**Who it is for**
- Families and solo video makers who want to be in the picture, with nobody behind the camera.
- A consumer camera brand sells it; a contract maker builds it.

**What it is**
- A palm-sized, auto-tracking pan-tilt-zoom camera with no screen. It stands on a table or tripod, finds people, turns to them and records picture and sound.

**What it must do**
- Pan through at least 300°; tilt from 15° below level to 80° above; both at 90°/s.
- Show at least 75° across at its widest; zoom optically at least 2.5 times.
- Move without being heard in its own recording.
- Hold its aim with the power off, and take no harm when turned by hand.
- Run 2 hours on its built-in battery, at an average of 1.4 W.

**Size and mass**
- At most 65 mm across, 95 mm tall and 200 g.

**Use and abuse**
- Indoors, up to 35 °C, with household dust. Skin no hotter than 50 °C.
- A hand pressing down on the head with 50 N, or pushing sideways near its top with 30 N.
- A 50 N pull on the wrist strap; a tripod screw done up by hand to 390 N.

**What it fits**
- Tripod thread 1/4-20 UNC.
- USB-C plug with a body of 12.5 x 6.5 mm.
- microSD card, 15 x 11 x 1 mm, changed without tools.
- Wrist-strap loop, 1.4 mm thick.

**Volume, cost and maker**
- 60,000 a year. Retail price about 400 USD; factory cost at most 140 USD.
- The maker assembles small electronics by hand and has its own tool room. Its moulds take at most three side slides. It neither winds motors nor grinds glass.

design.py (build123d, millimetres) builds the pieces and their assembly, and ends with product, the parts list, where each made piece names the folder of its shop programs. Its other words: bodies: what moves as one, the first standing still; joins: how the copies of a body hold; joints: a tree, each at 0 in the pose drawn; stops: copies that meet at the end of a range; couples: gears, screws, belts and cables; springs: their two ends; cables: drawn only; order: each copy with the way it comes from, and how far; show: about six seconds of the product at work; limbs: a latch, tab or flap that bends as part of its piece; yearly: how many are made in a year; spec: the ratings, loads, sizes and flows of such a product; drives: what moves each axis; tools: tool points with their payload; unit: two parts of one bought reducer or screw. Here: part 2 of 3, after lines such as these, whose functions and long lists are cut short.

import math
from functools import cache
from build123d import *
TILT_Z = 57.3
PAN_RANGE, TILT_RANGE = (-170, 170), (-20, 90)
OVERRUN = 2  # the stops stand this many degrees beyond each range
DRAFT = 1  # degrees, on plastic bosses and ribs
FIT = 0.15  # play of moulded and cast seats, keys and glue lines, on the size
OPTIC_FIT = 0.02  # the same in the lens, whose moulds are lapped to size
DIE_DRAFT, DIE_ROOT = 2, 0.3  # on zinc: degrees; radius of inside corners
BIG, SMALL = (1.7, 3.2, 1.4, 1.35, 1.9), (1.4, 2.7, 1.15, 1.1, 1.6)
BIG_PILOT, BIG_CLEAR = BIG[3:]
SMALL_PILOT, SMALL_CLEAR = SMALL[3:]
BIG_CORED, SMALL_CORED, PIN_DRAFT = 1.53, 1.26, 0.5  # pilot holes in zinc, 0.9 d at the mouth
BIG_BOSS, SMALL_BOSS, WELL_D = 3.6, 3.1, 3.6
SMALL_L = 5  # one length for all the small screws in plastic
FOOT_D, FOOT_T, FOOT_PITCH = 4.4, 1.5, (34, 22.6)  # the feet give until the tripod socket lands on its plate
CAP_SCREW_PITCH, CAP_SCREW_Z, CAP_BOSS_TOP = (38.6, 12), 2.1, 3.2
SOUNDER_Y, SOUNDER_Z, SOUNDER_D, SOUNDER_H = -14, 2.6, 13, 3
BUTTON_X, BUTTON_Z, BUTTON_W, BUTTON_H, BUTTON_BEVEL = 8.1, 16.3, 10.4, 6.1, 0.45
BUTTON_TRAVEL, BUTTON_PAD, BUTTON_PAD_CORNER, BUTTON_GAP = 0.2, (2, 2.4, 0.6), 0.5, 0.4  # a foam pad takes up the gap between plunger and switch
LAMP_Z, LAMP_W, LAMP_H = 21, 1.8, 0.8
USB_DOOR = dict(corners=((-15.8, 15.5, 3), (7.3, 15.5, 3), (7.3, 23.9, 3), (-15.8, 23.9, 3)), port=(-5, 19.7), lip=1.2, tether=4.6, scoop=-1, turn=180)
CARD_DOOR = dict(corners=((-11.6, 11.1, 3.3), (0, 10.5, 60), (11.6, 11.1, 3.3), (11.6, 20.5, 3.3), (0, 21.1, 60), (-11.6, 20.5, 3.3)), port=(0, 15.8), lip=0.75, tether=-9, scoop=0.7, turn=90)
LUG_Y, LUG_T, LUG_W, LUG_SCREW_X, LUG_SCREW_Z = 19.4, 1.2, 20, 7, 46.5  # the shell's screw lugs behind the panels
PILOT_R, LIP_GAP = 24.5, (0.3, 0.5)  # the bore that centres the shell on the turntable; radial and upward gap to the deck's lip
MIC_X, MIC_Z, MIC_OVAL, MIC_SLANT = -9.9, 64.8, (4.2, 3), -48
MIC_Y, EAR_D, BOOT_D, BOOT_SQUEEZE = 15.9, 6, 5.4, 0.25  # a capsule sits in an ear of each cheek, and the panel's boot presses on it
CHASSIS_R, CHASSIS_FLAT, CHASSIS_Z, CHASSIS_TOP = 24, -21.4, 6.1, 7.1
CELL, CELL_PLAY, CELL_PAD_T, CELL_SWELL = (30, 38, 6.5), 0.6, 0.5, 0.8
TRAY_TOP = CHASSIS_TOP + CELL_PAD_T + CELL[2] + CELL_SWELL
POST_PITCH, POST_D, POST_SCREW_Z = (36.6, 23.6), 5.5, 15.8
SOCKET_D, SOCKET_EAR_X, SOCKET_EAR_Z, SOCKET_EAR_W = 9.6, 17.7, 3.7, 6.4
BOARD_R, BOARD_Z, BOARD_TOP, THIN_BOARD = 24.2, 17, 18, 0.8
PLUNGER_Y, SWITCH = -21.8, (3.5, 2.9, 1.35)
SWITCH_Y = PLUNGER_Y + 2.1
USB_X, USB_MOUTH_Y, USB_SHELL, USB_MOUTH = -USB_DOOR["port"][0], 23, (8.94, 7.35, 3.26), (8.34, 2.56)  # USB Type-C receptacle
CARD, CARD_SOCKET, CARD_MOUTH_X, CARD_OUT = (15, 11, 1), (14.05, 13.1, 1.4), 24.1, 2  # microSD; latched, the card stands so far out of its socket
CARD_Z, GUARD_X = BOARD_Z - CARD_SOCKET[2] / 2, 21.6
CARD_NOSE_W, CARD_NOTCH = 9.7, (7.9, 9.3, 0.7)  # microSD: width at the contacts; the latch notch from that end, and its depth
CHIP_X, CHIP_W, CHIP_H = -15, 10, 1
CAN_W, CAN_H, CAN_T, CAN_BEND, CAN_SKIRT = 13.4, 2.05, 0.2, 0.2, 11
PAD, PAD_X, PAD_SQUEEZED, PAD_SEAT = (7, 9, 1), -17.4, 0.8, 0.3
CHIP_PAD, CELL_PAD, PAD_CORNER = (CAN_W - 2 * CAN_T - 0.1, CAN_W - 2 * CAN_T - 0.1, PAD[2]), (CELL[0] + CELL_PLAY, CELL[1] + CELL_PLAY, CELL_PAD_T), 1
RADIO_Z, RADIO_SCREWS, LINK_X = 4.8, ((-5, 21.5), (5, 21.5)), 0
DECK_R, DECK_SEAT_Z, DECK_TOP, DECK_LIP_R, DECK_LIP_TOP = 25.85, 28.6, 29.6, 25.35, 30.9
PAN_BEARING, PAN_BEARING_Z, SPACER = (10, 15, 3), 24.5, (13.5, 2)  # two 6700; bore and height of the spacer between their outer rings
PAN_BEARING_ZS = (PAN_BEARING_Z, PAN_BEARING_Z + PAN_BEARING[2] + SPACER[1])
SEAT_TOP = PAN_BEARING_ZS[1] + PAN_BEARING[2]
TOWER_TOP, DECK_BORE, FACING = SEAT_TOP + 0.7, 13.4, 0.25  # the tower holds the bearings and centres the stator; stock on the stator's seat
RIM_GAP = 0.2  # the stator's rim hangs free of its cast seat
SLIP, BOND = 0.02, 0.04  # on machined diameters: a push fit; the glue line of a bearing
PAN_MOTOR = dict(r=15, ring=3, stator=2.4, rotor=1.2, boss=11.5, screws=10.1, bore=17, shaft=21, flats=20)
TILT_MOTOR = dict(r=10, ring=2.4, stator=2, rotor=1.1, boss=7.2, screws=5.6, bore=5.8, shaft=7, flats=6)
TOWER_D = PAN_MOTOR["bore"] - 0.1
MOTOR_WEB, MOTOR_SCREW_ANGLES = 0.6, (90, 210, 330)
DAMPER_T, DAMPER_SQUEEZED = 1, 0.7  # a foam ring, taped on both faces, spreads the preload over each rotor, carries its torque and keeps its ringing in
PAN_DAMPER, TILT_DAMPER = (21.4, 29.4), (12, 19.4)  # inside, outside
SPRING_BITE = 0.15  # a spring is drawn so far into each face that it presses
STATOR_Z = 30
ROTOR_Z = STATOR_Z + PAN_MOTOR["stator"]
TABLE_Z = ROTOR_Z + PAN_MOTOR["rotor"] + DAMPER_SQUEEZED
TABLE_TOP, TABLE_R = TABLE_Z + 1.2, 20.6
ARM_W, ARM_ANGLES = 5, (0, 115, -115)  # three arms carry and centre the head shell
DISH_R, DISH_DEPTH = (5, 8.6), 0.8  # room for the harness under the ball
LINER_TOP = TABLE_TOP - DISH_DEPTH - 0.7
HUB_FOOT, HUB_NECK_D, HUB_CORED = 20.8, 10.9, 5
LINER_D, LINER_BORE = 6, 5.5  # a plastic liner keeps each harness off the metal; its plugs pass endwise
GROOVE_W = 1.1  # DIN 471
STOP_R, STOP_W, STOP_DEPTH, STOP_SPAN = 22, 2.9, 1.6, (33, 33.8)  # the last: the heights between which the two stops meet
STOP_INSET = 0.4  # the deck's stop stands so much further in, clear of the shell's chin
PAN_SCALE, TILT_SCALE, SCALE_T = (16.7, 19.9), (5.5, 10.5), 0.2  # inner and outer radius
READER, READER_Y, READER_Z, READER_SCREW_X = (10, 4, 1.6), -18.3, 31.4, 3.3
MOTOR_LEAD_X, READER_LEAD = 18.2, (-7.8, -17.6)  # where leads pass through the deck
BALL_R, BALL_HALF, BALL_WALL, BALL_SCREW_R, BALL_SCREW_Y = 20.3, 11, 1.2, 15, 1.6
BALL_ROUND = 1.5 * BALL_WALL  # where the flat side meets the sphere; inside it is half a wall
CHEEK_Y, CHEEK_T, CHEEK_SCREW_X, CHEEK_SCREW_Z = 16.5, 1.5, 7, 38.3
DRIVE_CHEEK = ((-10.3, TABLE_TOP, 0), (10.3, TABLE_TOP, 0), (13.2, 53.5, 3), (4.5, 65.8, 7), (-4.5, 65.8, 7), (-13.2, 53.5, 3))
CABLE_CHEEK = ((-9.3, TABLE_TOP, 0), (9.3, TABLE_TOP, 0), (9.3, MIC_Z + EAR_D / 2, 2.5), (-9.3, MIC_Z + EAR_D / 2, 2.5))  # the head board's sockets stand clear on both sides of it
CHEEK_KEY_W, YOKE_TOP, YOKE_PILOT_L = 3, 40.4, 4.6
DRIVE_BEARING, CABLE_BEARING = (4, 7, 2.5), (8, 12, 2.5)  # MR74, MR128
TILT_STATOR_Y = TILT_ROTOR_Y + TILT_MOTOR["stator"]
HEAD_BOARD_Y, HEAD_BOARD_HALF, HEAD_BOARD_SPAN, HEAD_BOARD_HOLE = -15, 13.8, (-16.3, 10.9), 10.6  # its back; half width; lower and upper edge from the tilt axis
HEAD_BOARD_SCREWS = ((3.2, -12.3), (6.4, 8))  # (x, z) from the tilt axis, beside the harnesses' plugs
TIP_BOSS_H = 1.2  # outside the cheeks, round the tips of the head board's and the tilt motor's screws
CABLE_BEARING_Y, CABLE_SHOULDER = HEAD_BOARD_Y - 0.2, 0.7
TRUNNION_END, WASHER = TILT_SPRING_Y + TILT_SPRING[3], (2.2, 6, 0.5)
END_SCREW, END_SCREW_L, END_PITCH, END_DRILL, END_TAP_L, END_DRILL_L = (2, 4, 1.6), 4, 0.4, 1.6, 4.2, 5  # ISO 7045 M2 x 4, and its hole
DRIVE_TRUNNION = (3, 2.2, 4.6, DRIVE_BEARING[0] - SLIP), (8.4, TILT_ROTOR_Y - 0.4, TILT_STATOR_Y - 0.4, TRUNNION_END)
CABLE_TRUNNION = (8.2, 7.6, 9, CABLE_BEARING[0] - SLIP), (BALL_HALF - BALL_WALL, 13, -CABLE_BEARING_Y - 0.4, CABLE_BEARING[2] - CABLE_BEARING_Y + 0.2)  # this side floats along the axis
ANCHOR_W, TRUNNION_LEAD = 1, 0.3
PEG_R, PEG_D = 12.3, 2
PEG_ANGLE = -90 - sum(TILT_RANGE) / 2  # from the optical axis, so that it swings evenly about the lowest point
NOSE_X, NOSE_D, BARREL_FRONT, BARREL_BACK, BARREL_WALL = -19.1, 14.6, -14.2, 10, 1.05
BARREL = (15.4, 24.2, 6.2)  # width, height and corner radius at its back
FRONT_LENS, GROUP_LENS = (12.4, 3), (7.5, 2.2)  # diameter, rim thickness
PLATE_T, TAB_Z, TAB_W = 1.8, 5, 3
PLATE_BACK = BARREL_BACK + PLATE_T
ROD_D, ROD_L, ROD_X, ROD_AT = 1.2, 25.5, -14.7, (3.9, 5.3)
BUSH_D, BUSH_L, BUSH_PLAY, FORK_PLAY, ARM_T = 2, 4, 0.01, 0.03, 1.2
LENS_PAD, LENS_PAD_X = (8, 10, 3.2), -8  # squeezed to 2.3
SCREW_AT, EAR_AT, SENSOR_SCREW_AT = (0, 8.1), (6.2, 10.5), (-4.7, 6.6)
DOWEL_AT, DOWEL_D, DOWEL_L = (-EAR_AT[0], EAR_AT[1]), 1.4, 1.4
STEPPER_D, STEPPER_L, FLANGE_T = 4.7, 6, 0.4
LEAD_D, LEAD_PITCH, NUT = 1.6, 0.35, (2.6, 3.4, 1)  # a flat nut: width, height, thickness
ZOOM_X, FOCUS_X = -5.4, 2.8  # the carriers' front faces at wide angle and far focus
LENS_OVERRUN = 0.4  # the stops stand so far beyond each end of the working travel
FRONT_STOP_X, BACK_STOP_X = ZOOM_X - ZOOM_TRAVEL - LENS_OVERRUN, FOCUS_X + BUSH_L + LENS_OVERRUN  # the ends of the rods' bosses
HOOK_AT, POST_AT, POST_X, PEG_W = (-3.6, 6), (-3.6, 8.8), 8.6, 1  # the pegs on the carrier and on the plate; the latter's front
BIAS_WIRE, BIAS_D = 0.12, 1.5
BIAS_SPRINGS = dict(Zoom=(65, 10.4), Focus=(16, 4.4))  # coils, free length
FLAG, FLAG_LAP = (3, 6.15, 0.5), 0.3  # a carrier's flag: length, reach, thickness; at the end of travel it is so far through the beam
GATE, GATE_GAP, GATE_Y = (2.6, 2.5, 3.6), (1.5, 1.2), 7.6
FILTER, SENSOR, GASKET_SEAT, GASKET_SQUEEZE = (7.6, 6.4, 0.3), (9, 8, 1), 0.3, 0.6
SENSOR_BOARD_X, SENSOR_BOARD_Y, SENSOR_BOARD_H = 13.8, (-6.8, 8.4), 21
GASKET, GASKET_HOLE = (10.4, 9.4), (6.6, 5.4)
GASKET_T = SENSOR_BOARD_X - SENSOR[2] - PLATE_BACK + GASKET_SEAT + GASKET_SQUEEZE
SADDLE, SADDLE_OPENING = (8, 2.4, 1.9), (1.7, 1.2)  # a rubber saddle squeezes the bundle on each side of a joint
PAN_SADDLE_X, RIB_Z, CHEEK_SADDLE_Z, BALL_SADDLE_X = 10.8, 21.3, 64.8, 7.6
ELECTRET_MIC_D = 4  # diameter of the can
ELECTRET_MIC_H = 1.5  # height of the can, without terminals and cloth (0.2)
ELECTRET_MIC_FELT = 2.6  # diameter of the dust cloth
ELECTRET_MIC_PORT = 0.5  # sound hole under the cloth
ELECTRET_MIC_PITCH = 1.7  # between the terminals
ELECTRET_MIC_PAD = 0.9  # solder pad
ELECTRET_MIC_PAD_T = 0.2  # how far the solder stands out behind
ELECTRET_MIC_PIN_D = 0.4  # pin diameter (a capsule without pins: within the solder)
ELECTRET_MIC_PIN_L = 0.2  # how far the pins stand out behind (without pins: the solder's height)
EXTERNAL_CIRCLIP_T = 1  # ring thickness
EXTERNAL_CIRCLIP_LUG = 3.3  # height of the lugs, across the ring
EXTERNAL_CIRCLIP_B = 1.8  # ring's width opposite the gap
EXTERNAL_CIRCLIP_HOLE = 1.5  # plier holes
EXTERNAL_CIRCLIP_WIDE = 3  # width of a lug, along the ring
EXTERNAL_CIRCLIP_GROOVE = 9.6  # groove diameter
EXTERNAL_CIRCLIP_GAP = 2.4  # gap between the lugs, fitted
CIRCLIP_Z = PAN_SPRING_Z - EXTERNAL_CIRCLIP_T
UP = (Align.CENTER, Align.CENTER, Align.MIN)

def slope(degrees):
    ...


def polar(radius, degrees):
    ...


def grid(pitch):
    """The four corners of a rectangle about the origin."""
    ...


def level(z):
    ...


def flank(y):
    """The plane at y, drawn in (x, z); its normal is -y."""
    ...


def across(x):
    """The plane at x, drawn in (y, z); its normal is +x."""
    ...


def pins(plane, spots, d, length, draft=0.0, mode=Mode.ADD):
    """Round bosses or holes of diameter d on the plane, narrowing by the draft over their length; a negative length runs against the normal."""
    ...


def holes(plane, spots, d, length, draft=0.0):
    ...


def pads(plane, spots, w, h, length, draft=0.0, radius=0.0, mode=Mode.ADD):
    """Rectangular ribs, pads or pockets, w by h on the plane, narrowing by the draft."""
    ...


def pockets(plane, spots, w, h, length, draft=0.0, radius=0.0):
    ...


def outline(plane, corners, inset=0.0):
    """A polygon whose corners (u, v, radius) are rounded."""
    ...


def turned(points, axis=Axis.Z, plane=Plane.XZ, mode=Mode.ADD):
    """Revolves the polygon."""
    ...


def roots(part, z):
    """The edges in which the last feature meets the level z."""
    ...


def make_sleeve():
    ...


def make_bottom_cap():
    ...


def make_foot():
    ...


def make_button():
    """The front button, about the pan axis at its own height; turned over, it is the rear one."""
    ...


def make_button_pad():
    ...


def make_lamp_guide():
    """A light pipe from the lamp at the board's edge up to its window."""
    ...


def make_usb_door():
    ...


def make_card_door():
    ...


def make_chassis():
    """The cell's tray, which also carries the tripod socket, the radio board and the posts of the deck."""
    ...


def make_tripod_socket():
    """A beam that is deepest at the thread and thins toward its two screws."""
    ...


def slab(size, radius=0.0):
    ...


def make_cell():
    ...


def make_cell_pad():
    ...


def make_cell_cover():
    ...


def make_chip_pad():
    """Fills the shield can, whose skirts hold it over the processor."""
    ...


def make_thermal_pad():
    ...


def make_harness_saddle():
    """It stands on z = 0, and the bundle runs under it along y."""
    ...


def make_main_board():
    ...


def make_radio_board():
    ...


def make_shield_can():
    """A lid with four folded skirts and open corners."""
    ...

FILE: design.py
def make_usb_socket():
    """Its mouth faces +y at the origin, and it stands on z = 0."""
    with BuildPart() as socket:
        with BuildSketch(flank(0)):
            with Locations((0, USB_SHELL[2] / 2)):
                RectangleRounded(USB_SHELL[0], USB_SHELL[2], 1.5)
        extrude(amount=USB_SHELL[1])
        pockets(flank(0), [(0, USB_SHELL[2] / 2)], *USB_MOUTH, 6.2, radius=1.2)
        pads(flank(-6.2), [(0, USB_SHELL[2] / 2)], 6.7, 0.7, -4.7)
    return socket.part


def make_card_socket():
    """Its mouth faces +x at the origin, and it hangs under z = 0. A sprung hook lies in the card's notch."""
    start, end, _ = (CARD_OUT - CARD[0] + v for v in CARD_NOTCH)
    edge = CARD[1] / 2 + 0.05
    with BuildPart() as socket:
        Box(*CARD_SOCKET, align=(Align.MAX, Align.CENTER, Align.MAX))
        pockets(across(0), [(0, -CARD_SOCKET[2] / 2)], 2 * edge, CARD[2] + 0.04, CARD_OUT - CARD[0])
        extrude(outline(level(-CARD_SOCKET[2]), [(start + 0.02, edge, 0), (start + 0.02, edge - 0.5, 0), (end - 0.4, edge, 0)]), amount=CARD_SOCKET[2], dir=(0, 0, 1))
    return socket.part


def make_card():
    """From its contact end at x = 0."""
    (length, width, _), (start, end, depth) = CARD, CARD_NOTCH
    edge, step = width / 2, CARD_NOSE_W - width / 2
    with BuildPart() as card:
        extrude(outline(Plane.XY, [(0, -edge, 0.8), (length, -edge, 0.8), (length, edge, 0.8), (end + depth, edge, 0), (end, edge - depth, 0), (start, edge - depth, 0), (start, edge, 0),
                                   (start - 1.5, edge, 0), (start - 2.8, step, 0), (0, step, 0.8)]), amount=CARD[2])
    return card.part


def make_switch_body():
    """A side-push switch that hangs under z = 0 and is pressed from -y."""
    with BuildPart() as body:
        Box(*SWITCH, align=(Align.CENTER, Align.CENTER, Align.MAX))
        pockets(flank(-SWITCH[1] / 2), [(0, -SWITCH[2] / 2)], 1.76, 0.96, -0.6 - BUTTON_TRAVEL)
    return body.part


def make_switch_button():
    with BuildPart() as button:
        pads(flank(0.6 - SWITCH[1] / 2), [(0, -SWITCH[2] / 2)], 1.7, 0.9, 0.6 - SWITCH[1] / 2 + SWITCH_Y - PLUNGER_Y)
    return button.part


def make_sounder():
    """Its rim lies on z = 0 and the sound leaves toward +z."""
    with BuildPart() as sounder:
        pins(Plane.XY, [(0, 0)], SOUNDER_D, 1 - SOUNDER_H)
        pins(Plane.XY, [(0, 0)], SOUNDER_D - 5, -SOUNDER_H)
        holes(Plane.XY, [(0, 0)], SOUNDER_D - 2, -0.5)
    return sounder.part


# ---------------------------------------------------------------- Pan joint
def motor_screws(motor):
    return [polar(motor["screws"], angle) for angle in MOTOR_SCREW_ANGLES]


@cache
def deck_casting():
    """The deck with stock in its bearing seat, round its tower and on the stator's seat."""
    seat_r, tower_r, boss_r, raw_z = PAN_BEARING[1] / 2, TOWER_D / 2, PAN_MOTOR["boss"] - RIM_GAP, STATOR_Z + FACING
    pedestal_z = BOARD_TOP + CAN_H + PAD_SQUEEZED
    pedestal = [(PAD_X, 0)]
    with BuildPart() as deck:
        turned([(DECK_BORE / 2, SEAT_TOP), (seat_r - 0.45, SEAT_TOP), (seat_r - 0.2, PAN_BEARING_Z), (seat_r + 1.3, PAN_BEARING_Z), (seat_r + 1.45, DECK_SEAT_Z - 0.6),
                (seat_r + 2.05, DECK_SEAT_Z), (DECK_R, DECK_SEAT_Z), (DECK_R, DECK_TOP), (DECK_LIP_R, DECK_TOP), (DECK_LIP_R - 0.05, DECK_LIP_TOP), (DECK_LIP_R - 1, DECK_LIP_TOP),
                (DECK_LIP_R - 1.1, DECK_TOP), (boss_r, DECK_TOP), (boss_r, raw_z), (tower_r + FACING + 0.1, raw_z), (tower_r + FACING, TOWER_TOP), (DECK_BORE / 2 + 0.05, TOWER_TOP)])
        pins(level(DECK_SEAT_Z), grid(POST_PITCH), BIG_BOSS + 0.8, BOARD_TOP - DECK_SEAT_Z, 1.5)
        fillet(roots(deck, DECK_SEAT_Z), DIE_ROOT)
        pads(level(DECK_SEAT_Z), pedestal, PAD[0] + 2.2, PAD[1] + 2.2, pedestal_z - PAD_SEAT - DECK_SEAT_Z, DIE_DRAFT, 2)  # takes the processor's heat
        fillet(roots(deck, DECK_SEAT_Z), DIE_ROOT)
        pads(level(DECK_SEAT_Z), [(PAN_SADDLE_X, 0)], SADDLE[1] + 0.2, SADDLE[0] + 0.8, RIB_Z - DECK_SEAT_Z, DIE_DRAFT)  # takes the harness's saddle
        pins(level(DECK_SEAT_Z), motor_screws(PAN_MOTOR), SMALL_BOSS + 0.2, -2.4, DIE_DRAFT)
        pockets(level(pedestal_z - PAD_SEAT), pedestal, PAD[0] + 0.1, PAD[1] + 0.1, PAD_SEAT, DIE_DRAFT, 1)
        pockets(level(DECK_TOP), pedestal, PAD[0] - 0.4, PAD[1] - 0.4, pedestal_z + 1.2 - DECK_TOP, DIE_DRAFT, 1)
        fillet(roots(deck, pedestal_z + 1.2), DIE_ROOT)
        pads(level(DECK_TOP), [(STOP_INSET - STOP_R, 0)], STOP_DEPTH, STOP_W + 0.35, STOP_SPAN[1] - DECK_TOP, DIE_DRAFT)
        pads(level(DECK_TOP), [(0, READER_Y + 0.25)], READER[0], READER[1] + 0.5, READER_Z - DECK_TOP, DIE_DRAFT, 1)
        pads(level(DECK_TOP), [(0, READER_Y + READER[1] / 2 + 0.42)], READER[0] - 3, 0.9, READER_Z + 0.5 - DECK_TOP, DIE_DRAFT)  # squares the reader
        holes(level(BOARD_TOP), grid(POST_PITCH), BIG_CORED, 4.4, PIN_DRAFT)
        holes(level(DECK_TOP), grid(POST_PITCH), 2.2, -5, DIE_DRAFT)
        holes(level(raw_z), motor_screws(PAN_MOTOR), SMALL_CORED, -2.9 - FACING, PIN_DRAFT)
        holes(level(READER_Z), [(READER_SCREW_X, READER_Y)], SMALL_CORED, -3, PIN_DRAFT)
        holes(level(DECK_SEAT_Z), [(MOTOR_LEAD_X, 0), READER_LEAD], 4.4, 1.5)  # plugs pass here
    return deck.part


def make_deck():
    seat_r, tower_r = (PAN_BEARING[1] + BOND) / 2, TOWER_D / 2
    with BuildPart() as deck:
        add(deck_casting())
        turned([(0, PAN_BEARING_Z), (seat_r + 0.3, PAN_BEARING_Z), (seat_r, PAN_BEARING_Z + 0.3), (seat_r, SEAT_TOP), (0, SEAT_TOP)], mode=Mode.SUBTRACT)
        turned([(tower_r, STATOR_Z), (PAN_MOTOR["boss"] + 1, STATOR_Z), (PAN_MOTOR["boss"] + 1, TOWER_TOP), (tower_r - 0.3, TOWER_TOP), (tower_r, TOWER_TOP - 0.3)], mode=Mode.SUBTRACT)
    return deck.part


def rotor_key(motor, plane, length):
    """A boss with two flats and a lead-in, which centres and clocks a rotor."""
    with BuildPart() as key:
        with BuildSketch(plane) as shape:
            Circle((motor["shaft"] - FIT) / 2)
            Rectangle(motor["flats"] - FIT, 2 * motor["shaft"], mode=Mode.INTERSECT)
        extrude(shape.sketch, amount=length)
        chamfer(key.faces().sort_by(Axis(plane.origin, plane.z_dir * length))[-1].edges(), 0.3)
    return key.part


@cache
def turntable_casting():
    """The turntable with stock on its hub and in its bore."""
    under, floor = TOWER_TOP + 0.5, TABLE_TOP - DISH_DEPTH
    lugs = [(x, side * (CHEEK_Y - 2.1)) for x in (-CHEEK_SCREW_X, CHEEK_SCREW_X) for side in (1, -1)]
    with BuildPart() as yoke:  # a wall and two screw lugs for each cheek
        pads(level(TABLE_TOP), [(x, y * (CHEEK_Y - 1.7) / abs(y)) for x, y in lugs], BIG_BOSS + 0.6, 5.2, YOKE_TOP - TABLE_TOP, DIE_DRAFT)
        pads(level(TABLE_TOP), [(0, side * CHEEK_Y) for side in (1, -1)], 2 * CHEEK_SCREW_X, 2.6, YOKE_TOP - TABLE_TOP - 0.6, DIE_DRAFT)
        Box(40, 2 * CHEEK_Y, 200, mode=Mode.INTERSECT)
        pockets(level(YOKE_TOP), [(0, 0)], CHEEK_KEY_W + FIT, 40, -2.8)
        for side in (1, -1):
            holes(flank(side * CHEEK_Y), [(x, CHEEK_SCREW_Z) for x in (-CHEEK_SCREW_X, CHEEK_SCREW_X)], BIG_CORED, side * YOKE_PILOT_L, PIN_DRAFT)
    with BuildPart() as arms:
        with BuildSketch(level(TABLE_Z)):
            for angle in ARM_ANGLES:
                Rectangle(2 * PILOT_R, ARM_W, rotation=angle, align=(Align.MIN, Align.CENTER))
        extrude(amount=TABLE_TOP - TABLE_Z)
        turned([(0, TABLE_Z), (PILOT_R - 0.05, TABLE_Z), (PILOT_R - 0.05, TABLE_TOP - 0.2), (PILOT_R - 0.25, TABLE_TOP), (0, TABLE_TOP)], mode=Mode.INTERSECT)
    with BuildPart() as table:
        pins(level(TABLE_Z), [(0, 0)], 2 * TABLE_R, TABLE_TOP - TABLE_Z)
        add(arms.part)
        pads(level(TABLE_Z), [(STOP_R, 0)], STOP_DEPTH + 0.1, STOP_W + 0.05, STOP_SPAN[0] - TABLE_Z, DIE_DRAFT)
        add(rotor_key(PAN_MOTOR, level(TABLE_Z), ROTOR_Z + PAN_MOTOR["rotor"] - MOTOR_WEB - TABLE_Z))
        holes(level(under), [(0, 0)], TOWER_D + 0.9, -2, -DIE_DRAFT)  # clears the deck's tower
        scale_r = PAN_SCALE[0] - FIT / 2
        turned([(scale_r - 1, TABLE_Z), (scale_r - 0.9, TABLE_Z - 0.3), (scale_r - 0.1, TABLE_Z - 0.3), (scale_r, TABLE_Z)])  # centres the scale
        pins(level(under), [(0, 0)], HUB_NECK_D, HUB_FOOT - under, 0.9)
        add(yoke.part)
        turned([(0, HUB_FOOT), (HUB_CORED / 2, HUB_FOOT), (HUB_CORED / 2 + 0.3, LINER_TOP - 0.4), (LINER_D / 2, LINER_TOP), (LINER_D / 2 + 0.7, floor), (DISH_R[0], floor), (DISH_R[1], TABLE_TOP), (0, TABLE_TOP)],
               mode=Mode.SUBTRACT)
    return table.part


def hub_profile():
    """The turned journal (r, z), from the hub's end to its shoulder."""
    r, floor_r = (PAN_BEARING[0] - SLIP) / 2, EXTERNAL_CIRCLIP_GROOVE / 2
    groove_top = CIRCLIP_Z + GROOVE_W
    shoulder = SEAT_TOP + 0.4
    return [(r - 0.3, HUB_FOOT), (r, HUB_FOOT + 0.3), (r, CIRCLIP_Z), (floor_r, CIRCLIP_Z), (floor_r, groove_top), (r, groove_top), (r, shoulder), (r + 2, shoulder)]


def make_turntable():
    with BuildPart() as table:
        add(turntable_casting())
        turned([*hub_profile(), (hub_profile()[-1][0], HUB_FOOT)], mode=Mode.SUBTRACT)
        turned([(0, HUB_FOOT), (LINER_D / 2 + TRUNNION_LEAD, HUB_FOOT), (LINER_D / 2, HUB_FOOT + TRUNNION_LEAD), (LINER_D / 2, TABLE_TOP), (0, TABLE_TOP)], mode=Mode.SUBTRACT)
    return table.part


def stator(motor):
    """A toothed bronze ring with its piezo ring behind, on a thin web that is screwed down; the web stands on z = 0."""
    inner = motor["r"] - motor["ring"]
    with BuildPart() as ring:
        turned([(motor["bore"] / 2, 0), (motor["boss"] + 0.03, 0), (motor["boss"] + 0.03, -0.3), (inner + 0.1, -0.3), (inner + 0.1, 0.2), (motor["r"], 0.2), (motor["r"], motor["stator"]),
                (inner, motor["stator"]), (inner, MOTOR_WEB), (motor["bore"] / 2, MOTOR_WEB)])
        with BuildSketch(level(motor["stator"])):
            with PolarLocations(inner + motor["ring"] / 2, 24):
                Rectangle(motor["ring"] + 1, 0.5)
        extrude(amount=-1, mode=Mode.SUBTRACT)
        holes(Plane.XY, motor_screws(motor), SMALL_CLEAR, 1)
    return ring.part


def rotor(motor):
    """An anodised ring with a friction lining on z = 0, and a web with two flats."""
    web_z = motor["rotor"] - MOTOR_WEB
    with BuildPart() as ring:
        Cylinder(motor["r"] - 0.3, motor["rotor"], align=UP)
        Cylinder(motor["r"] - motor["ring"] + 0.4, web_z, align=UP, mode=Mode.SUBTRACT)
        with BuildSketch():
            Circle(motor["shaft"] / 2)
            Rectangle(motor["flats"], 2 * motor["shaft"], mode=Mode.INTERSECT)
        extrude(amount=motor["rotor"], mode=Mode.SUBTRACT)
    return ring.part


def make_pan_damper():
    return ring(PAN_DAMPER[0] / 2, PAN_DAMPER[1] / 2, DAMPER_T)


def make_tilt_damper():
    return ring(TILT_DAMPER[0] / 2, TILT_DAMPER[1] / 2, DAMPER_T)


def wave_spring(outside, inside, sheet, high, turns):
    """Crest to crest, with a flat turn at each end."""
    lap = sheet / 4
    pitch = (high + 2 * SPRING_BITE - 2 * sheet + lap) / turns
    wave = (pitch + lap - sheet) / 2
    with BuildPart() as spring:
        for z in (-SPRING_BITE, high + SPRING_BITE - sheet):
            turned([(inside / 2, z), (outside / 2, z), (outside / 2, z + sheet), (inside / 2, z + sheet)])
        for k in range(turns):
            middle, edge = sheet - lap - SPRING_BITE + k * pitch + wave, 0.02 + 0.02 * (k % 2)
            rims = [Edge.make_spline([(*polar(r, a), middle + wave * math.cos(math.radians(4 * a + 20 + 180 * k))) for a in range(0, 360, 10)], periodic=True) for r in (inside / 2 + edge, outside / 2 - edge)]
            extrude(Face.make_surface_from_curves(*rims), amount=sheet, dir=(0, 0, 1))
    return spring.part


def ring(inner, outer, height, edge=0.0):
    with BuildPart() as part:
        Cylinder(outer, height, align=UP)
        Cylinder(inner, height, align=UP, mode=Mode.SUBTRACT)
        if edge:
            chamfer(part.edges().filter_by(GeomType.CIRCLE), edge)
    return part.part


def bearing_rings(bore, outside, width):
    """The inner ring, and the outer ring with balls and shields."""
    split_r = bore / 2 + (outside - bore) / 6
    with BuildPart() as outer:
        add(ring(split_r + 0.04, outside / 2, width, 0.15))
        for z, depth in ((0, 0.2), (width, -0.2)):
            holes(level(z), [(0, 0)], outside - (outside - bore) / 3, depth)
    return ring(bore / 2, split_r, width, 0.15), outer.part

def make_external_circlip_ring():
    inner = EXTERNAL_CIRCLIP_GROOVE / 2  # it sits on the groove's floor
    across = EXTERNAL_CIRCLIP_GAP / 2 + EXTERNAL_CIRCLIP_WIDE / 2  # from the middle to a plier hole
    with BuildPart() as ring:
        with BuildSketch() as flat:
            with Locations((0, 0.2 * EXTERNAL_CIRCLIP_B)):
                Circle(inner + 0.8 * EXTERNAL_CIRCLIP_B)  # off centre: the ring thins towards its lugs
            with Locations((-across, -0.6 * inner), (across, -0.6 * inner)):
                Rectangle(EXTERNAL_CIRCLIP_WIDE, inner + EXTERNAL_CIRCLIP_LUG, align=(Align.CENTER, Align.MAX))
            Circle(inner + EXTERNAL_CIRCLIP_LUG, mode=Mode.INTERSECT)
            Circle(inner, mode=Mode.SUBTRACT)
            Rectangle(EXTERNAL_CIRCLIP_GAP, inner + 2 * EXTERNAL_CIRCLIP_LUG, align=(Align.CENTER, Align.MAX), mode=Mode.SUBTRACT)
            fillet(flat.vertices(), 0.15 * EXTERNAL_CIRCLIP_B)
            down = math.sqrt((inner + EXTERNAL_CIRCLIP_LUG - EXTERNAL_CIRCLIP_HOLE) ** 2 - across**2)
            with Locations((-across, -down), (across, -down)):
                Circle(EXTERNAL_CIRCLIP_HOLE / 2, mode=Mode.SUBTRACT)  # for the pliers
        extrude(amount=EXTERNAL_CIRCLIP_T)
    return ring.part


def make_pan_reader():
    with BuildPart() as reader:
        pads(Plane.XY, [(0, 0)], READER[0], READER[1], MOTOR_WEB, radius=1)
        pads(level(MOTOR_WEB), [(-1, 0)], 4, 3.4, READER[2] - MOTOR_WEB)
        holes(Plane.XY, [(READER_SCREW_X, 0)], SMALL_CLEAR, 1)
    return reader.part


# ---------------------------------------------------------------- Tilt joint
def about_tilt(radius, degrees):
    """(x, z) from the tilt axis, at an angle up from the optical axis."""
    x, z = polar(radius, degrees)
    return -x, z


def cheek_plate(side, corners):
    """The plate, key, screw bosses and microphone ear that both cheeks have; side is the sign of y."""
    inside, outside = flank(side * CHEEK_Y), flank(side * (CHEEK_Y + CHEEK_T))
    lug_screws, mic = [(x, LUG_SCREW_Z) for x in (-LUG_SCREW_X, LUG_SCREW_X)], [(MIC_X, MIC_Z)]
    with BuildPart() as plate:
        extrude(outline(inside, corners), amount=CHEEK_T, dir=(0, side, 0))
        with BuildSketch(inside) as ear:
            SlotCenterPoint((MIC_X * 0.8, TILT_Z + (MIC_Z - TILT_Z) * 0.8), mic[0], EAR_D)
        extrude(ear.sketch, amount=CHEEK_T, dir=(0, side, 0))
        pins(inside, mic, EAR_D - 0.1, side * (CHEEK_Y - MIC_Y))
        pads(inside, [(0, YOKE_TOP - 1.4)], CHEEK_KEY_W, 2, side * 1.1)
        pins(outside, lug_screws, BIG_BOSS + 0.2, -side * (LUG_Y - 0.03 - CHEEK_Y - CHEEK_T), DRAFT)
        pins(inside, lug_screws, BIG_BOSS + 0.2, side * 1.1, DRAFT)
        pads(outside, [(0, 44)], 1.1, 14, -side * 0.5)
        holes(flank(side * LUG_Y), lug_screws, BIG_PILOT + 0.1, side * 5, 0.5)
        holes(inside, [(x, CHEEK_SCREW_Z) for x in (-CHEEK_SCREW_X, CHEEK_SCREW_X)], BIG_CLEAR, -side * 2)
        holes(flank(side * MIC_Y), mic, ELECTRET_MIC_D + FIT, -side * ELECTRET_MIC_H)
        holes(flank(side * MIC_Y), mic, ELECTRET_MIC_FELT + 0.4, -side * 3)
    return plate.part


def make_drive_cheek():
    axis, inside = [(0, TILT_Z)], flank(CHEEK_Y)
    reach = OVERRUN + math.degrees(2 * math.asin(PEG_D / 2 / PEG_R)) + 0.2
    stops = [about_tilt(PEG_R, PEG_ANGLE + TILT_RANGE[0] - reach), about_tilt(PEG_R, PEG_ANGLE + TILT_RANGE[1] + reach)]
    seat_back, stator_screws = TILT_STATOR_Y + DRIVE_BEARING[2], [(x, TILT_Z + z) for x, z in motor_screws(TILT_MOTOR)]
    with BuildPart() as cheek:
        add(cheek_plate(1, DRIVE_CHEEK))
        pins(inside, axis, 2 * TILT_MOTOR["boss"], CHEEK_Y - TILT_STATOR_Y)
        pins(inside, axis, 2 * TILT_MOTOR["boss"] + 0.3, CHEEK_Y - seat_back - 1.1, DRAFT)
        pins(inside, stator_screws, SMALL_BOSS, -CHEEK_T - TIP_BOSS_H, DRAFT)  # covers the screws' tips
        pins(inside, [(x, TILT_Z + z) for x, z in stops], PEG_D + 0.15, CHEEK_Y - BALL_HALF - 1, DRAFT)
        seat_r = (DRIVE_BEARING[1] + FIT) / 2
        turned([(0, TILT_STATOR_Y), (seat_r + 0.3, TILT_STATOR_Y), (seat_r, TILT_STATOR_Y + 0.3), (seat_r, seat_back), (seat_r - 0.4, seat_back), (seat_r - 0.4, 25), (0, 25)],
               Axis((0, 0, TILT_Z), (0, 1, 0)), level(TILT_Z), Mode.SUBTRACT)
        holes(flank(TILT_STATOR_Y), stator_screws, SMALL_PILOT + 0.1, -SMALL_L, 0.5)
    return cheek.part


def make_cable_cheek():
    axis, inside = [(0, TILT_Z)], flank(-CHEEK_Y)
    board_screws = [(x, TILT_Z + z) for x, z in HEAD_BOARD_SCREWS]
    seat_back = CABLE_BEARING_Y - CABLE_BEARING[2]
    with BuildPart() as cheek:
        add(cheek_plate(-1, CABLE_CHEEK))
        pins(inside, axis, CABLE_BEARING[1] + 3, -CHEEK_Y - HEAD_BOARD_Y, DRAFT)
        pads(inside, [(0, CHEEK_SADDLE_Z)], SADDLE[0] + 0.4, SADDLE[1] + 0.4, -CHEEK_Y - seat_back + CABLE_SHOULDER)  # carries the harness's saddle
        pins(inside, axis, CABLE_BEARING[1] + 2.6, -CHEEK_Y - seat_back + CABLE_SHOULDER, DRAFT)
        pins(inside, board_screws, SMALL_BOSS, CHEEK_T + TIP_BOSS_H, DRAFT)  # covers the screws' tips
        pins(inside, board_screws, SMALL_BOSS, -CHEEK_Y - HEAD_BOARD_Y, DRAFT)
        seat_r = (CABLE_BEARING[1] + FIT) / 2
        turned([(0, HEAD_BOARD_Y), (seat_r + 0.3, HEAD_BOARD_Y), (seat_r, HEAD_BOARD_Y - 0.3), (seat_r, seat_back), (seat_r - 0.7, seat_back), (seat_r - 0.7, -25), (0, -25)],
               Axis((0, 0, TILT_Z), (0, 1, 0)), level(TILT_Z), Mode.SUBTRACT)
        holes(flank(HEAD_BOARD_Y), board_screws, SMALL_PILOT + 0.1, SMALL_L, 0.5)
    return cheek.part


def make_head_board():
    """About the tilt axis; its x runs toward the lens."""
    low, high = HEAD_BOARD_SPAN
    with BuildPart() as board:
        with BuildSketch():
            with Locations((0, (low + high) / 2)):
                RectangleRounded(2 * HEAD_BOARD_HALF, high - low, 2)
            Circle(HEAD_BOARD_HOLE / 2, mode=Mode.SUBTRACT)
            with Locations(*((-x, z) for x, z in HEAD_BOARD_SCREWS)):
                Circle(SMALL_CLEAR / 2, mode=Mode.SUBTRACT)
        extrude(amount=THIN_BOARD)
    return board.part


BALL_SCREWS = [(0, BALL_SCREW_R), (0, -BALL_SCREW_R)]


def ball_body(side, depth=0.0):
    """One half of the ball, or what lies a depth under its skin."""
    radius, half = BALL_R - depth, BALL_HALF - depth
    with BuildPart() as body:
        with BuildSketch():
            with BuildLine():
                rise = math.degrees(math.asin(half / radius))
                arc = ThreePointArc(*(polar(radius, side * rise * k / 2) for k in range(3)))
                Polyline(arc @ 1, (0, side * half), (0, 0), arc @ 0)
            make_face()
            fillet(vertices().sort_by_distance(arc @ 1)[0], BALL_ROUND - depth)
        revolve(axis=Axis.Y)
    return body.part


def ball_shell(side):
    """The shell, the hole for the lens and the pocket for the lens plate's tab."""
    wall = flank(side * (BALL_HALF - BALL_WALL))
    tab = [(BARREL_BACK + PLATE_T / 2, side * TAB_Z)]
    with BuildPart() as shell:
        add(ball_body(side))
        add(ball_body(side, BALL_WALL), mode=Mode.SUBTRACT)
        holes(across(-10), [(0, 0)], NOSE_D + FIT, -15)
        pads(wall, tab, PLATE_T + 2.1, TAB_W + 2.1, side * 1.5, DRAFT)
        pockets(wall, tab, PLATE_T + FIT, TAB_W + FIT, side * 2)
    return shell.part


def trunnion_blank(sizes):
    """A trunnion without its hole; z runs outward from the ball's middle."""
    (stub, groove, collar, journal), (foot, neck, shoulder, end) = [d / 2 for d in sizes[0]], sizes[1]
    low, high = ((foot + neck + side * ANCHOR_W) / 2 for side in (-1, 1))
    with BuildPart() as blank:
        turned([(0, foot), (stub, foot), (stub, low), (groove, low), (groove, high), (stub, high), (stub, neck), (collar, neck), (collar, shoulder), (journal, shoulder),
                (journal, end - TRUNNION_LEAD), (journal - TRUNNION_LEAD, end), (0, end)])
    return blank.part


def make_drive_trunnion():
    """A screw and washer in its end pull on the spring behind the drive bearing, whose force closes through the stator and leaves the cheeks unloaded."""
    floor = TRUNNION_END - END_DRILL_L
    with BuildPart() as trunnion:
        add(trunnion_blank(DRIVE_TRUNNION))
        holes(level(TRUNNION_END), [(0, 0)], END_SCREW[0], -END_TAP_L)
        turned([(0, TRUNNION_END), (END_DRILL / 2, TRUNNION_END), (END_DRILL / 2, floor), (0, floor - END_DRILL / 2 * slope(31))], mode=Mode.SUBTRACT)
    return trunnion.part


def make_cable_trunnion():
    r, (foot, _, _, end) = LINER_D / 2, CABLE_TRUNNION[1]
    with BuildPart() as trunnion:
        add(trunnion_blank(CABLE_TRUNNION))
        turned([(0, foot), (r + TRUNNION_LEAD, foot), (r, foot + TRUNNION_LEAD), (r, end - TRUNNION_LEAD), (r + TRUNNION_LEAD, end), (0, end)], mode=Mode.SUBTRACT)
    return trunnion.part


def liner(foot, end):
    with BuildPart() as tube:
        turned([(LINER_BORE / 2, foot), ((LINER_D - BOND) / 2, foot), ((LINER_D - BOND) / 2, end), (LINER_BORE / 2, end)])
    return tube.part


def make_drive_half():
    wall, outside = flank(BALL_HALF - BALL_WALL), flank(BALL_HALF)
    (stub, *_), (foot, neck, *_) = DRIVE_TRUNNION
    with BuildPart() as half:
        add(ball_shell(1))
        pins(wall, BALL_SCREWS, SMALL_BOSS + 0.3, BALL_HALF - BALL_WALL + 0.5, 0.8)
        holes(flank(-0.5), BALL_SCREWS, SMALL_PILOT + 0.1, -6, 0.5)
        add(rotor_key(TILT_MOTOR, outside, BALL_HALF - neck))
        pins(wall, [(0, 0)], 2 * stub, BALL_HALF - BALL_WALL - foot, DRAFT)
        add(Rot(-90, 0, 0) * trunnion_blank(DRIVE_TRUNNION), mode=Mode.SUBTRACT)
        pins(outside, [about_tilt(PEG_R, PEG_ANGLE)], PEG_D, -2.4)
    return half.part


def make_cable_half():
    outside, neck = flank(-BALL_HALF), CABLE_TRUNNION[1][1]
    with BuildPart() as half:
        add(ball_shell(-1))
        with BuildPart():  # screw wells
            pins(flank(-BALL_HALF + 0.3), BALL_SCREWS, SMALL[1] + 2.8, -BALL_HALF + 0.3, 0.8)
            add(ball_body(-1, 0.3), mode=Mode.INTERSECT)
        holes(outside, BALL_SCREWS, SMALL[1] + 0.6, BALL_SCREW_Y - BALL_HALF, 0.8)
        holes(flank(0), BALL_SCREWS, SMALL_BOSS + FIT, 0.5)
        holes(flank(0), BALL_SCREWS, SMALL_CLEAR, 3)
        pins(outside, [(0, 0)], HEAD_BOARD_HOLE - 0.1, neck - BALL_HALF, DRAFT)
        pins(outside, [(0, 0)], 2 * TILT_SCALE[0] - FIT, 0.4)  # centres the scale
        add(Rot(90, 0, 0) * trunnion_blank(CABLE_TRUNNION), mode=Mode.SUBTRACT)
    return half.part


# ---------------------------------------------------------------- Lens
def pair(spot):
    """A spot and its twin across the optical axis."""
    return [spot, (-spot[0], -spot[1])]


def gate_spots():
    """(x,"""
    return [(x + FLAG[0] - FLAG_LAP, side) for x, side in ((ZOOM_X, 1), (FOCUS_X, -1))]


def barrel_room():
    width, height, corner = BARREL
    with BuildPart() as room:
        pads(across(BARREL_BACK), [(0, 0)], width - 2 * BARREL_WALL, height - 2 * BARREL_WALL, BARREL_FRONT + BARREL_WALL - BARREL_BACK, 0.6, corner - BARREL_WALL)
    return room.part


def make_lens_barrel():
    """It goes on last, over the rods, and onto the plate's dowels."""
    width, height, corner = BARREL
    back, inside = across(BARREL_BACK), BARREL_FRONT + BARREL_WALL
    with BuildPart() as barrel_:
        pads(back, [(0, 0)], width, height, BARREL_FRONT - BARREL_BACK, 0.6, corner)
        pins(across(BARREL_FRONT + 0.2), [(0, 0)], NOSE_D + 0.1, NOSE_X - BARREL_FRONT - 0.2, 0.8)
        chamfer(barrel_.edges().filter_by(GeomType.CIRCLE).sort_by(Axis.X)[0], 0.3)
        pins(back, pair(EAR_AT), SMALL_BOSS + 0.2, -4.8, DRAFT)
        pins(back, pair(DOWEL_AT), SMALL_BOSS + 0.2, -DOWEL_L - 1.2, DRAFT)
        pins(across(BARREL_FRONT), pair(ROD_AT), ROD_D + 2, ROD_X - 1.1 - BARREL_FRONT, DRAFT)
        add(barrel_room(), mode=Mode.SUBTRACT)
        pins(across(inside), pair(ROD_AT), ROD_D + 1.5, FRONT_STOP_X - inside)
        lens_r, seat = (FRONT_LENS[0] + OPTIC_FIT) / 2, NOSE_X + 0.4 + FRONT_LENS[1]
        turned([(NOSE_X, 0), (NOSE_X, lens_r + 0.3), (NOSE_X + 0.5, lens_r), (seat, lens_r), (seat, lens_r - 1), (inside, lens_r - 1.4), (inside, 0)], Axis.X, Plane.XY, Mode.SUBTRACT)
        holes(across(FRONT_STOP_X), pair(ROD_AT), ROD_D + OPTIC_FIT, ROD_X - 0.2 - FRONT_STOP_X)
        holes(across(FRONT_STOP_X), pair(ROD_AT), ROD_D + 0.8, -0.5, 45)  # leads each rod in
        holes(back, pair(EAR_AT), SMALL_PILOT + 0.1, -3.7, 0.5)
        holes(back, pair(DOWEL_AT), DOWEL_D + OPTIC_FIT, -DOWEL_L - 0.2)
        for x, side in gate_spots():
            pockets(flank(side * 5), [(x, 0)], GATE[0] + FIT / 2, GATE[2] + FIT / 2, -side * 5)
    return barrel_.part


def spring_windows():
    """The holes through which the mould forms the backs of the plate's spring pegs."""
    with BuildPart() as windows:
        pads(across(POST_X + PEG_W), pair(POST_AT), PEG_W + 0.2, PEG_W, PLATE_BACK - POST_X - PEG_W)
    return windows.part


def make_lens_plate():
    """The lens is built up in the open on its front: rods, steppers, carriers and springs."""
    front, back = across(BARREL_BACK), across(PLATE_BACK)
    tab_end = BALL_HALF - BALL_WALL - 0.03
    with BuildPart() as plate:
        with BuildSketch(front):
            RectangleRounded(*BARREL)
            with Locations(*pair(EAR_AT), *pair(DOWEL_AT)):
                Circle(SMALL_BOSS / 2 + 0.35)
            with Locations(*pair((tab_end - 2, TAB_Z))):
                Rectangle(4, TAB_W)
            with Locations(*pair(EAR_AT)):
                Circle(SMALL_CLEAR / 2, mode=Mode.SUBTRACT)
            with Locations(*pair(SCREW_AT)):
                Circle((STEPPER_D + FIT) / 2, mode=Mode.SUBTRACT)
            RectangleRounded(*GASKET_HOLE, PAD_CORNER / 2, mode=Mode.SUBTRACT)
        extrude(amount=PLATE_T)
        pockets(back, [(0, 0)], GASKET[0] + 0.04, GASKET[1] + 0.04, -GASKET_SEAT, radius=PAD_CORNER)
        pockets(back, [(0, 0)], FILTER[0] + FIT, FILTER[1] + FIT, -GASKET_SEAT - FILTER[2])
        pins(back, pair(SENSOR_SCREW_AT), SMALL_BOSS + 0.3, SENSOR_BOARD_X - PLATE_BACK, DRAFT)
        holes(across(SENSOR_BOARD_X), pair(SENSOR_SCREW_AT), SMALL_PILOT + 0.1, -4, 0.5)
        pins(front, pair(DOWEL_AT), DOWEL_D, 0.3 - DOWEL_L)
        pins(across(BARREL_BACK + 0.3 - DOWEL_L), pair(DOWEL_AT), DOWEL_D, -0.3, 30)
        pins(front, pair(ROD_AT), ROD_D + 2.3, BACK_STOP_X - BARREL_BACK, DRAFT)
        holes(across(BACK_STOP_X), pair(ROD_AT), ROD_D + OPTIC_FIT, ROD_X + ROD_L - BACK_STOP_X)
        holes(across(BACK_STOP_X), pair(ROD_AT), ROD_D + 0.6, 0.4, 45)
        pads(front, pair((POST_AT[0] - 1.1, POST_AT[1] - 0.2)), PEG_W, PEG_W + 0.4, POST_X - BARREL_BACK)  # a post with a peg for each bias spring
        pads(across(POST_X), pair(POST_AT), PEG_W + 0.2, PEG_W, PEG_W)
        add(spring_windows(), mode=Mode.SUBTRACT)
    return plate.part


def make_lens_carrier():
    """Its front lies on x = 0. The bush in its sleeve slides on one rod, a fork on the other keeps it from turning. The nut floats between two cheeks behind its arm."""
    front = across(0)
    lean = math.degrees(math.atan2(ROD_AT[1], ROD_AT[0]))
    reach, cheek_y = math.hypot(*ROD_AT), (NUT[0] + 0.1 + 0.8) / 2
    with BuildPart() as carrier:
        with BuildSketch(front):
            SlotCenterToCenter(2 * reach - 0.8, 3.4, rotation=lean)
            Rectangle(2 * cheek_y + 0.8, SCREW_AT[1] + NUT[1] / 2 + 0.2, align=(Align.CENTER, Align.MIN))
            with Locations(polar(-reach - 1.2, lean)):
                SlotCenterToCenter(3, ROD_D + FORK_PLAY, rotation=lean, mode=Mode.SUBTRACT)
        extrude(amount=ARM_T)
        pins(front, [(0, 0)], GROUP_LENS[0] + 2.3, GROUP_LENS[1] + 0.8)
        pins(front, [ROD_AT], BUSH_D + 2.3, BUSH_L, DRAFT)
        pads(across(ARM_T), [(y, SCREW_AT[1] + 0.2) for y in (-cheek_y, cheek_y)], 0.8, NUT[1], NUT[2])
        pads(front, [(HOOK_AT[0] + 0.4, HOOK_AT[1])], 2.4, PEG_W, PEG_W)  # peg for the bias spring, with a lip at its end
        pads(front, [(HOOK_AT[0] - 1.3, HOOK_AT[1])], PEG_W, PEG_W + 0.6, PEG_W)
        pads(front, [(FLAG[1] - 1, 0)], 2, FLAG[2], FLAG[0])
        holes(front, [(0, 0)], GROUP_LENS[0] + OPTIC_FIT, GROUP_LENS[1])
        holes(front, [(0, 0)], GROUP_LENS[0] + 0.4, 0.25, 45)
        holes(front, [(0, 0)], GROUP_LENS[0] - 1.1, 4)
        holes(front, [ROD_AT], BUSH_D + OPTIC_FIT, BUSH_L)
        holes(front, [SCREW_AT], LEAD_D + 0.4, ARM_T)
    return carrier.part


def bias_ends(axis):
    """Where a bias spring leaves its carrier and meets the plate, about the tilt centre."""
    x, side = dict(Zoom=(ZOOM_X, 1), Focus=(FOCUS_X, -1))[axis]
    return [Vector(at, side * y, side * z) for at, (y, z) in ((x + PEG_W, HOOK_AT), (POST_X, POST_AT))]


def bias_length(axis):
    return round(math.dist(*bias_ends(axis)), 1)


def bias_spring(axis):
    return ring(BIAS_D / 2 - BIAS_WIRE, BIAS_D / 2, bias_length(axis))


def make_zoom_spring():
    return bias_spring("Zoom")


def make_focus_spring():
    return bias_spring("Focus")


def make_interrupter():
    """Its back lies on y = 0, and its slot opens toward -y."""
    with BuildPart() as gate:
        Box(*GATE, align=(Align.CENTER, Align.MAX, Align.CENTER))
        pockets(flank(-GATE[1]), [(0, 0)], GATE[0], GATE_GAP[1], -GATE_GAP[0])
    return gate.part


def make_lens_pad():
    """Foam between the ball's wall and the side of the barrel, which takes up the barrel's play."""
    return slab(LENS_PAD, PAD_CORNER)


def lens(diameter, rim, bulge):
    """A cemented group: its rim runs from x = 0, and its front face bulges toward -x."""
    with BuildPart() as glass:
        with BuildSketch():
            with BuildLine():
                face = RadiusArc((-bulge, 0), (0, diameter / 2), (diameter**2 / 4 + bulge**2) / (2 * bulge))
                Polyline(face @ 1, (rim, diameter / 2), (rim, 0), face @ 0)
            make_face()
        revolve(axis=Axis.X)
    return glass.part


def make_guide_rod():
    with BuildPart() as rod:
        pins(across(0), [(0, 0)], ROD_D, ROD_L)
    return rod.part


def make_stepper():
    """The can, with a flange that reaches to one screw; about the optical axis, like its screw and nut."""
    with BuildPart() as can:
        with BuildSketch(across(PLATE_BACK)):
            with Locations([((SCREW_AT[0] + EAR_AT[0]) / 2, (SCREW_AT[1] + EAR_AT[1]) / 2)]):
                SlotCenterToCenter(math.dist(SCREW_AT, EAR_AT), SMALL[1], rotation=math.degrees(math.atan2(EAR_AT[1] - SCREW_AT[1], EAR_AT[0] - SCREW_AT[0])))
            with Locations(SCREW_AT):
                Circle(STEPPER_D / 2 + 0.3)
            with Locations(EAR_AT):
                Circle(SMALL_CLEAR / 2, mode=Mode.SUBTRACT)
        extrude(amount=FLANGE_T)
        pins(across(PLATE_BACK), [SCREW_AT], STEPPER_D, -STEPPER_L)
        holes(across(PLATE_BACK), [SCREW_AT], 1.04, -STEPPER_L)
    return can.part


def thread_span(carrier_x, travel):
    """The thread runs on past the nut's last place, and up to the can."""
    return carrier_x + ARM_T - travel - 2 * LENS_OVERRUN, PLATE_BACK - STEPPER_L - 0.03


def lead_screw(carrier_x, travel):
    """The stepper's shaft."""
    tip, root = thread_span(carrier_x, travel)
    with BuildPart() as screw:
        pins(across(tip), [SCREW_AT], LEAD_D, root - tip)
        pins(across(root), [SCREW_AT], 1, STEPPER_L)
    return screw.part


def make_lead_nut():
    with BuildPart() as nut:
        pads(across(ARM_T), [SCREW_AT], *NUT)
        holes(across(ARM_T), [SCREW_AT], LEAD_D, NUT[2])
    return nut.part


def make_sensor_gasket():
    with BuildPart() as gasket:
        with BuildSketch():
            RectangleRounded(*GASKET, PAD_CORNER)
            RectangleRounded(*GASKET_HOLE, PAD_CORNER / 2, mode=Mode.SUBTRACT)
        extrude(amount=GASKET_T)
    return gasket.part


def make_sensor_board():
    """About the optical axis; its x runs toward -y."""
    low, high = SENSOR_BOARD_Y
    with BuildPart() as board:
        with BuildSketch():
            with Locations((-(low + high) / 2, 0)):
                RectangleRounded(high - low, SENSOR_BOARD_H, 4.5)
            with Locations(*((-y, z) for y, z in pair(SENSOR_SCREW_AT))):
                Circle(SMALL_CLEAR / 2, mode=Mode.SUBTRACT)
        extrude(amount=THIN_BOARD)
    return board.part


def make_electret_mic_can():
    with BuildPart() as can:
        Cylinder(ELECTRET_MIC_D / 2, ELECTRET_MIC_H, align=(Align.CENTER, Align.CENTER, Align.MIN))
        fillet(can.edges().group_by(Axis.Z)[-1], 0.25)
        fillet(can.edges().group_by(Axis.Z)[0], 0.15)  # the edge is rolled over the board
        Cylinder(ELECTRET_MIC_D / 2 - 0.6, 0.2, align=(Align.CENTER, Align.CENTER, Align.MIN), mode=Mode.SUBTRACT)
        with Locations((0, 0, 0.2)):
            Cylinder(ELECTRET_MIC_D / 2 - 0.2, ELECTRET_MIC_H - 0.4, align=(Align.CENTER, Align.CENTER, Align.MIN), mode=Mode.SUBTRACT)
        with Locations((0, 0, ELECTRET_MIC_H)):
            Cylinder(ELECTRET_MIC_PORT / 2, 1, mode=Mode.SUBTRACT)
    return can.part


def make_electret_mic_cloth():
    with BuildPart() as cloth:
        with Locations((0, 0, ELECTRET_MIC_H)):
            Cylinder(ELECTRET_MIC_FELT / 2, 0.2, align=(Align.CENTER, Align.CENTER, Align.MIN))
    return cloth.part


def make_electret_mic_board():
    with BuildPart() as board:
        with Locations((0, 0, 0.2)):
            Cylinder(ELECTRET_MIC_D / 2 - 0.2, 0.4, align=(Align.CENTER, Align.CENTER, Align.MIN))
    return board.part


def make_electret_mic_terminals():
    with BuildPart() as terminals:
        with Locations((-ELECTRET_MIC_PITCH / 2, 0, 0.2), (ELECTRET_MIC_PITCH / 2, 0, 0.2)):
            Cylinder(ELECTRET_MIC_PAD / 2, ELECTRET_MIC_PAD_T + 0.2, align=(Align.CENTER, Align.CENTER, Align.MAX))
            Cylinder(ELECTRET_MIC_PIN_D / 2, ELECTRET_MIC_PIN_L + 0.2, align=(Align.CENTER, Align.CENTER, Align.MAX))
        with Locations((ELECTRET_MIC_PITCH / 2, 0, 0.2)):  # the track that joins ground to the can
            Box(ELECTRET_MIC_D / 2 - 0.6 - ELECTRET_MIC_PITCH / 2, ELECTRET_MIC_PAD / 2, 0.05, align=(Align.MIN, Align.CENTER, Align.MAX))
    return terminals.part


def screw(size, length, pointed=True):
    """A pan-head screw with a cross recess; a thread-forming one is pointed."""
    d, head_d, head_h = size[:3]
    tip_r, point = (0.15, 0.8 * d) if pointed else (d / 2 - 0.2, 0.2)
    with BuildPart() as part:
        turned([(0, -length), (tip_r, -length), (d / 2, point - length), (d / 2, 0), (head_d / 2, 0), (head_d / 2, 0.55 * head_h), (0.35 * head_d, head_h), (0, head_h)])
        with BuildSketch(level(head_h)):
            Rectangle(d, d / 4)
            Rectangle(d / 4, d)
        extrude(amount=-head_h / 2, mode=Mode.SUBTRACT)
    return part.part


# ---------------------------------------------------------------- Assembly
TILT = Pos(0, 0, TILT_Z)
TWIN = Rot(180, 0, 0)  # the focus parts lie across the optical axis from the zoom parts
DOWN, TO_LEFT, TO_RIGHT, TO_BACK = Rot(180, 0, 0), Rot(90, 0, 0), Rot(-90, 0, 0), Rot(0, 90, 0)  # turn a piece's +z to -z, -y, +y and +x
MAIN_PLACE, RADIO_PLACE = Pos(0, 0, BOARD_Z), Pos(0, 0, RADIO_Z)
HEAD_PLACE = Location(Plane((0, HEAD_BOARD_Y, TILT_Z), x_dir=(-1, 0, 0), z_dir=(0, 1, 0)))
SENSOR_PLACE = Location(Plane((SENSOR_BOARD_X + THIN_BOARD, 0, TILT_Z), x_dir=(0, -1, 0), z_dir=(-1, 0, 0)))
ON_SENSOR_BOARD = SENSOR_PLACE * Pos(0, 0, THIN_BOARD)
TILT_STATOR_PLACE = Pos(0, TILT_STATOR_Y, TILT_Z) * TO_LEFT
SIDES = ((-1, TO_LEFT), (1, TO_RIGHT))
MIC_PLACES = [Pos(MIC_X, side * MIC_Y, MIC_Z) * turn * Rot(0, 0, 180 if side < 0 else 0) for side, turn in SIDES]  # each capsule's case terminal lies under the black wire of its lead
BIAS_PLACES = {axis: TILT * Location(Plane(start, z_dir=end - start)) for axis in BIAS_SPRINGS for start, end in [bias_ends(axis)]}
ACROSS = Rot(0, 0, 90)  # turns a saddle's way from y to x
CHEEK_SADDLE_Y, BALL_SADDLE_Y = CABLE_BEARING_Y - CABLE_BEARING[2] - CABLE_SHOULDER, 0.01 - BARREL[0] / 2

if __name__ == "__main__":
    button, lamp_guide, switch_body, switch_button = make_button(), make_lamp_guide(), make_switch_body(), make_switch_button()
    foot, button_pad, saddle, interrupter = make_foot(), make_button_pad(), make_harness_saddle(), make_interrupter()
    bush = ring((ROD_D + BUSH_PLAY) / 2, BUSH_D / 2, BUSH_L)
    mic_can, mic_cloth, mic_board, mic_terminals = make_electret_mic_can(), make_electret_mic_cloth(), make_electret_mic_board(), make_electret_mic_terminals()
    carrier, rod, stepper, nut, group_lens = make_lens_carrier(), make_guide_rod(), make_stepper(), make_lead_nut(), lens(*GROUP_LENS, 0.5)
    pan_inner, pan_outer = bearing_rings(*PAN_BEARING)
    drive_inner, drive_outer = bearing_rings(*DRIVE_BEARING)
    cable_inner, cable_outer = bearing_rings(*CABLE_BEARING)
    big_5, big_6, small_3, small_5 = screw(BIG, 5), screw(BIG, 6), screw(SMALL, 3), screw(SMALL, SMALL_L)
    assembly = Compound(children=[
        Pos(0, 0, 0) * make_bottom_cap(),  # Bottom cap-1
        *[Pos(x, y, 0) * foot for x, y in grid(FOOT_PITCH)],  # Foot
        *[Pos(x, y, CAP_SCREW_Z) * DOWN * big_5 for x, y in grid(CAP_SCREW_PITCH)],  # Cap screw
        Pos(0, SOUNDER_Y, SOUNDER_Z) * DOWN * make_sounder(),  # Sounder-1
        Pos(0, 0, 0) * make_sleeve(),  # Sleeve-1
        *[Pos(0, 0, BUTTON_Z) * Rot(0, turn, 0) * button for turn in (0, 180)],  # Button
        *[Pos(x, PLUNGER_Y - BUTTON_GAP, BUTTON_Z) * TO_RIGHT * button_pad for x in (-BUTTON_X, BUTTON_X)],  # Button pad
        *[Pos(x, 0, LAMP_Z) * lamp_guide for x in (-BUTTON_X, BUTTON_X)],  # Lamp guide
        Rot(0, 0, USB_DOOR["turn"]) * make_usb_door(),  # USB door-1
        Rot(0, 0, CARD_DOOR["turn"]) * make_card_door(),  # Card door-1

        Pos(0, 0, 0) * make_chassis(),  # Chassis-1
        Pos(0, 0, 0) * make_tripod_socket(),  # Tripod socket-1
        *[Pos(x, 0, SOCKET_EAR_Z) * DOWN * big_6 for x in (-SOCKET_EAR_X, SOCKET_EAR_X)],  # Socket screw
        RADIO_PLACE * make_radio_board(),  # Radio board-1
        *[Pos(x, y, RADIO_Z) * DOWN * big_5 for x, y in RADIO_SCREWS],  # Radio screw
        Pos(0, 0, CHASSIS_TOP) * make_cell_pad(),  # Cell pad-1
        Pos(0, 0, CHASSIS_TOP + CELL_PAD_T) * make_cell(),  # Cell-1
        Pos(0, 0, TRAY_TOP) * make_cell_cover(),  # Cell cover-1
        MAIN_PLACE * make_main_board(),  # Main board-1
        Pos(CHIP_X, 0, BOARD_TOP) * slab((CHIP_W, CHIP_W, CHIP_H)),  # Processor-1
        Pos(CHIP_X, 0, BOARD_TOP) * make_shield_can(),  # Shield can-1
        Pos(CHIP_X, 0, BOARD_TOP + CHIP_H) * make_chip_pad(),  # Chip pad-1
        Pos(PAD_X, 0, BOARD_TOP + CAN_H) * make_thermal_pad(),  # Thermal pad-1
        Pos(USB_X, USB_MOUTH_Y, BOARD_TOP) * make_usb_socket(),  # USB socket-1
        Pos(CARD_MOUTH_X, 0, BOARD_Z) * make_card_socket(),  # Card socket-1
        Pos(CARD_MOUTH_X + CARD_OUT - CARD[0], 0, CARD_Z - CARD[2] / 2) * make_card(),  # Memory card-1
        *[Pos(x, SWITCH_Y, BOARD_Z) * switch_body for x in (-BUTTON_X, BUTTON_X)],  # Switch body
        *[Pos(x, SWITCH_Y, BOARD_Z) * switch_button for x in (-BUTTON_X, BUTTON_X)],  # Switch button
        *[Pos(x, y, POST_SCREW_Z) * DOWN * big_6 for x, y in grid(POST_PITCH)],  # Deck screw
        Pos(0, 0, 0) * make_deck(),  # Deck-1
        *[Pos(0, 0, z) * pan_outer for z in PAN_BEARING_ZS],  # Pan bearing outer
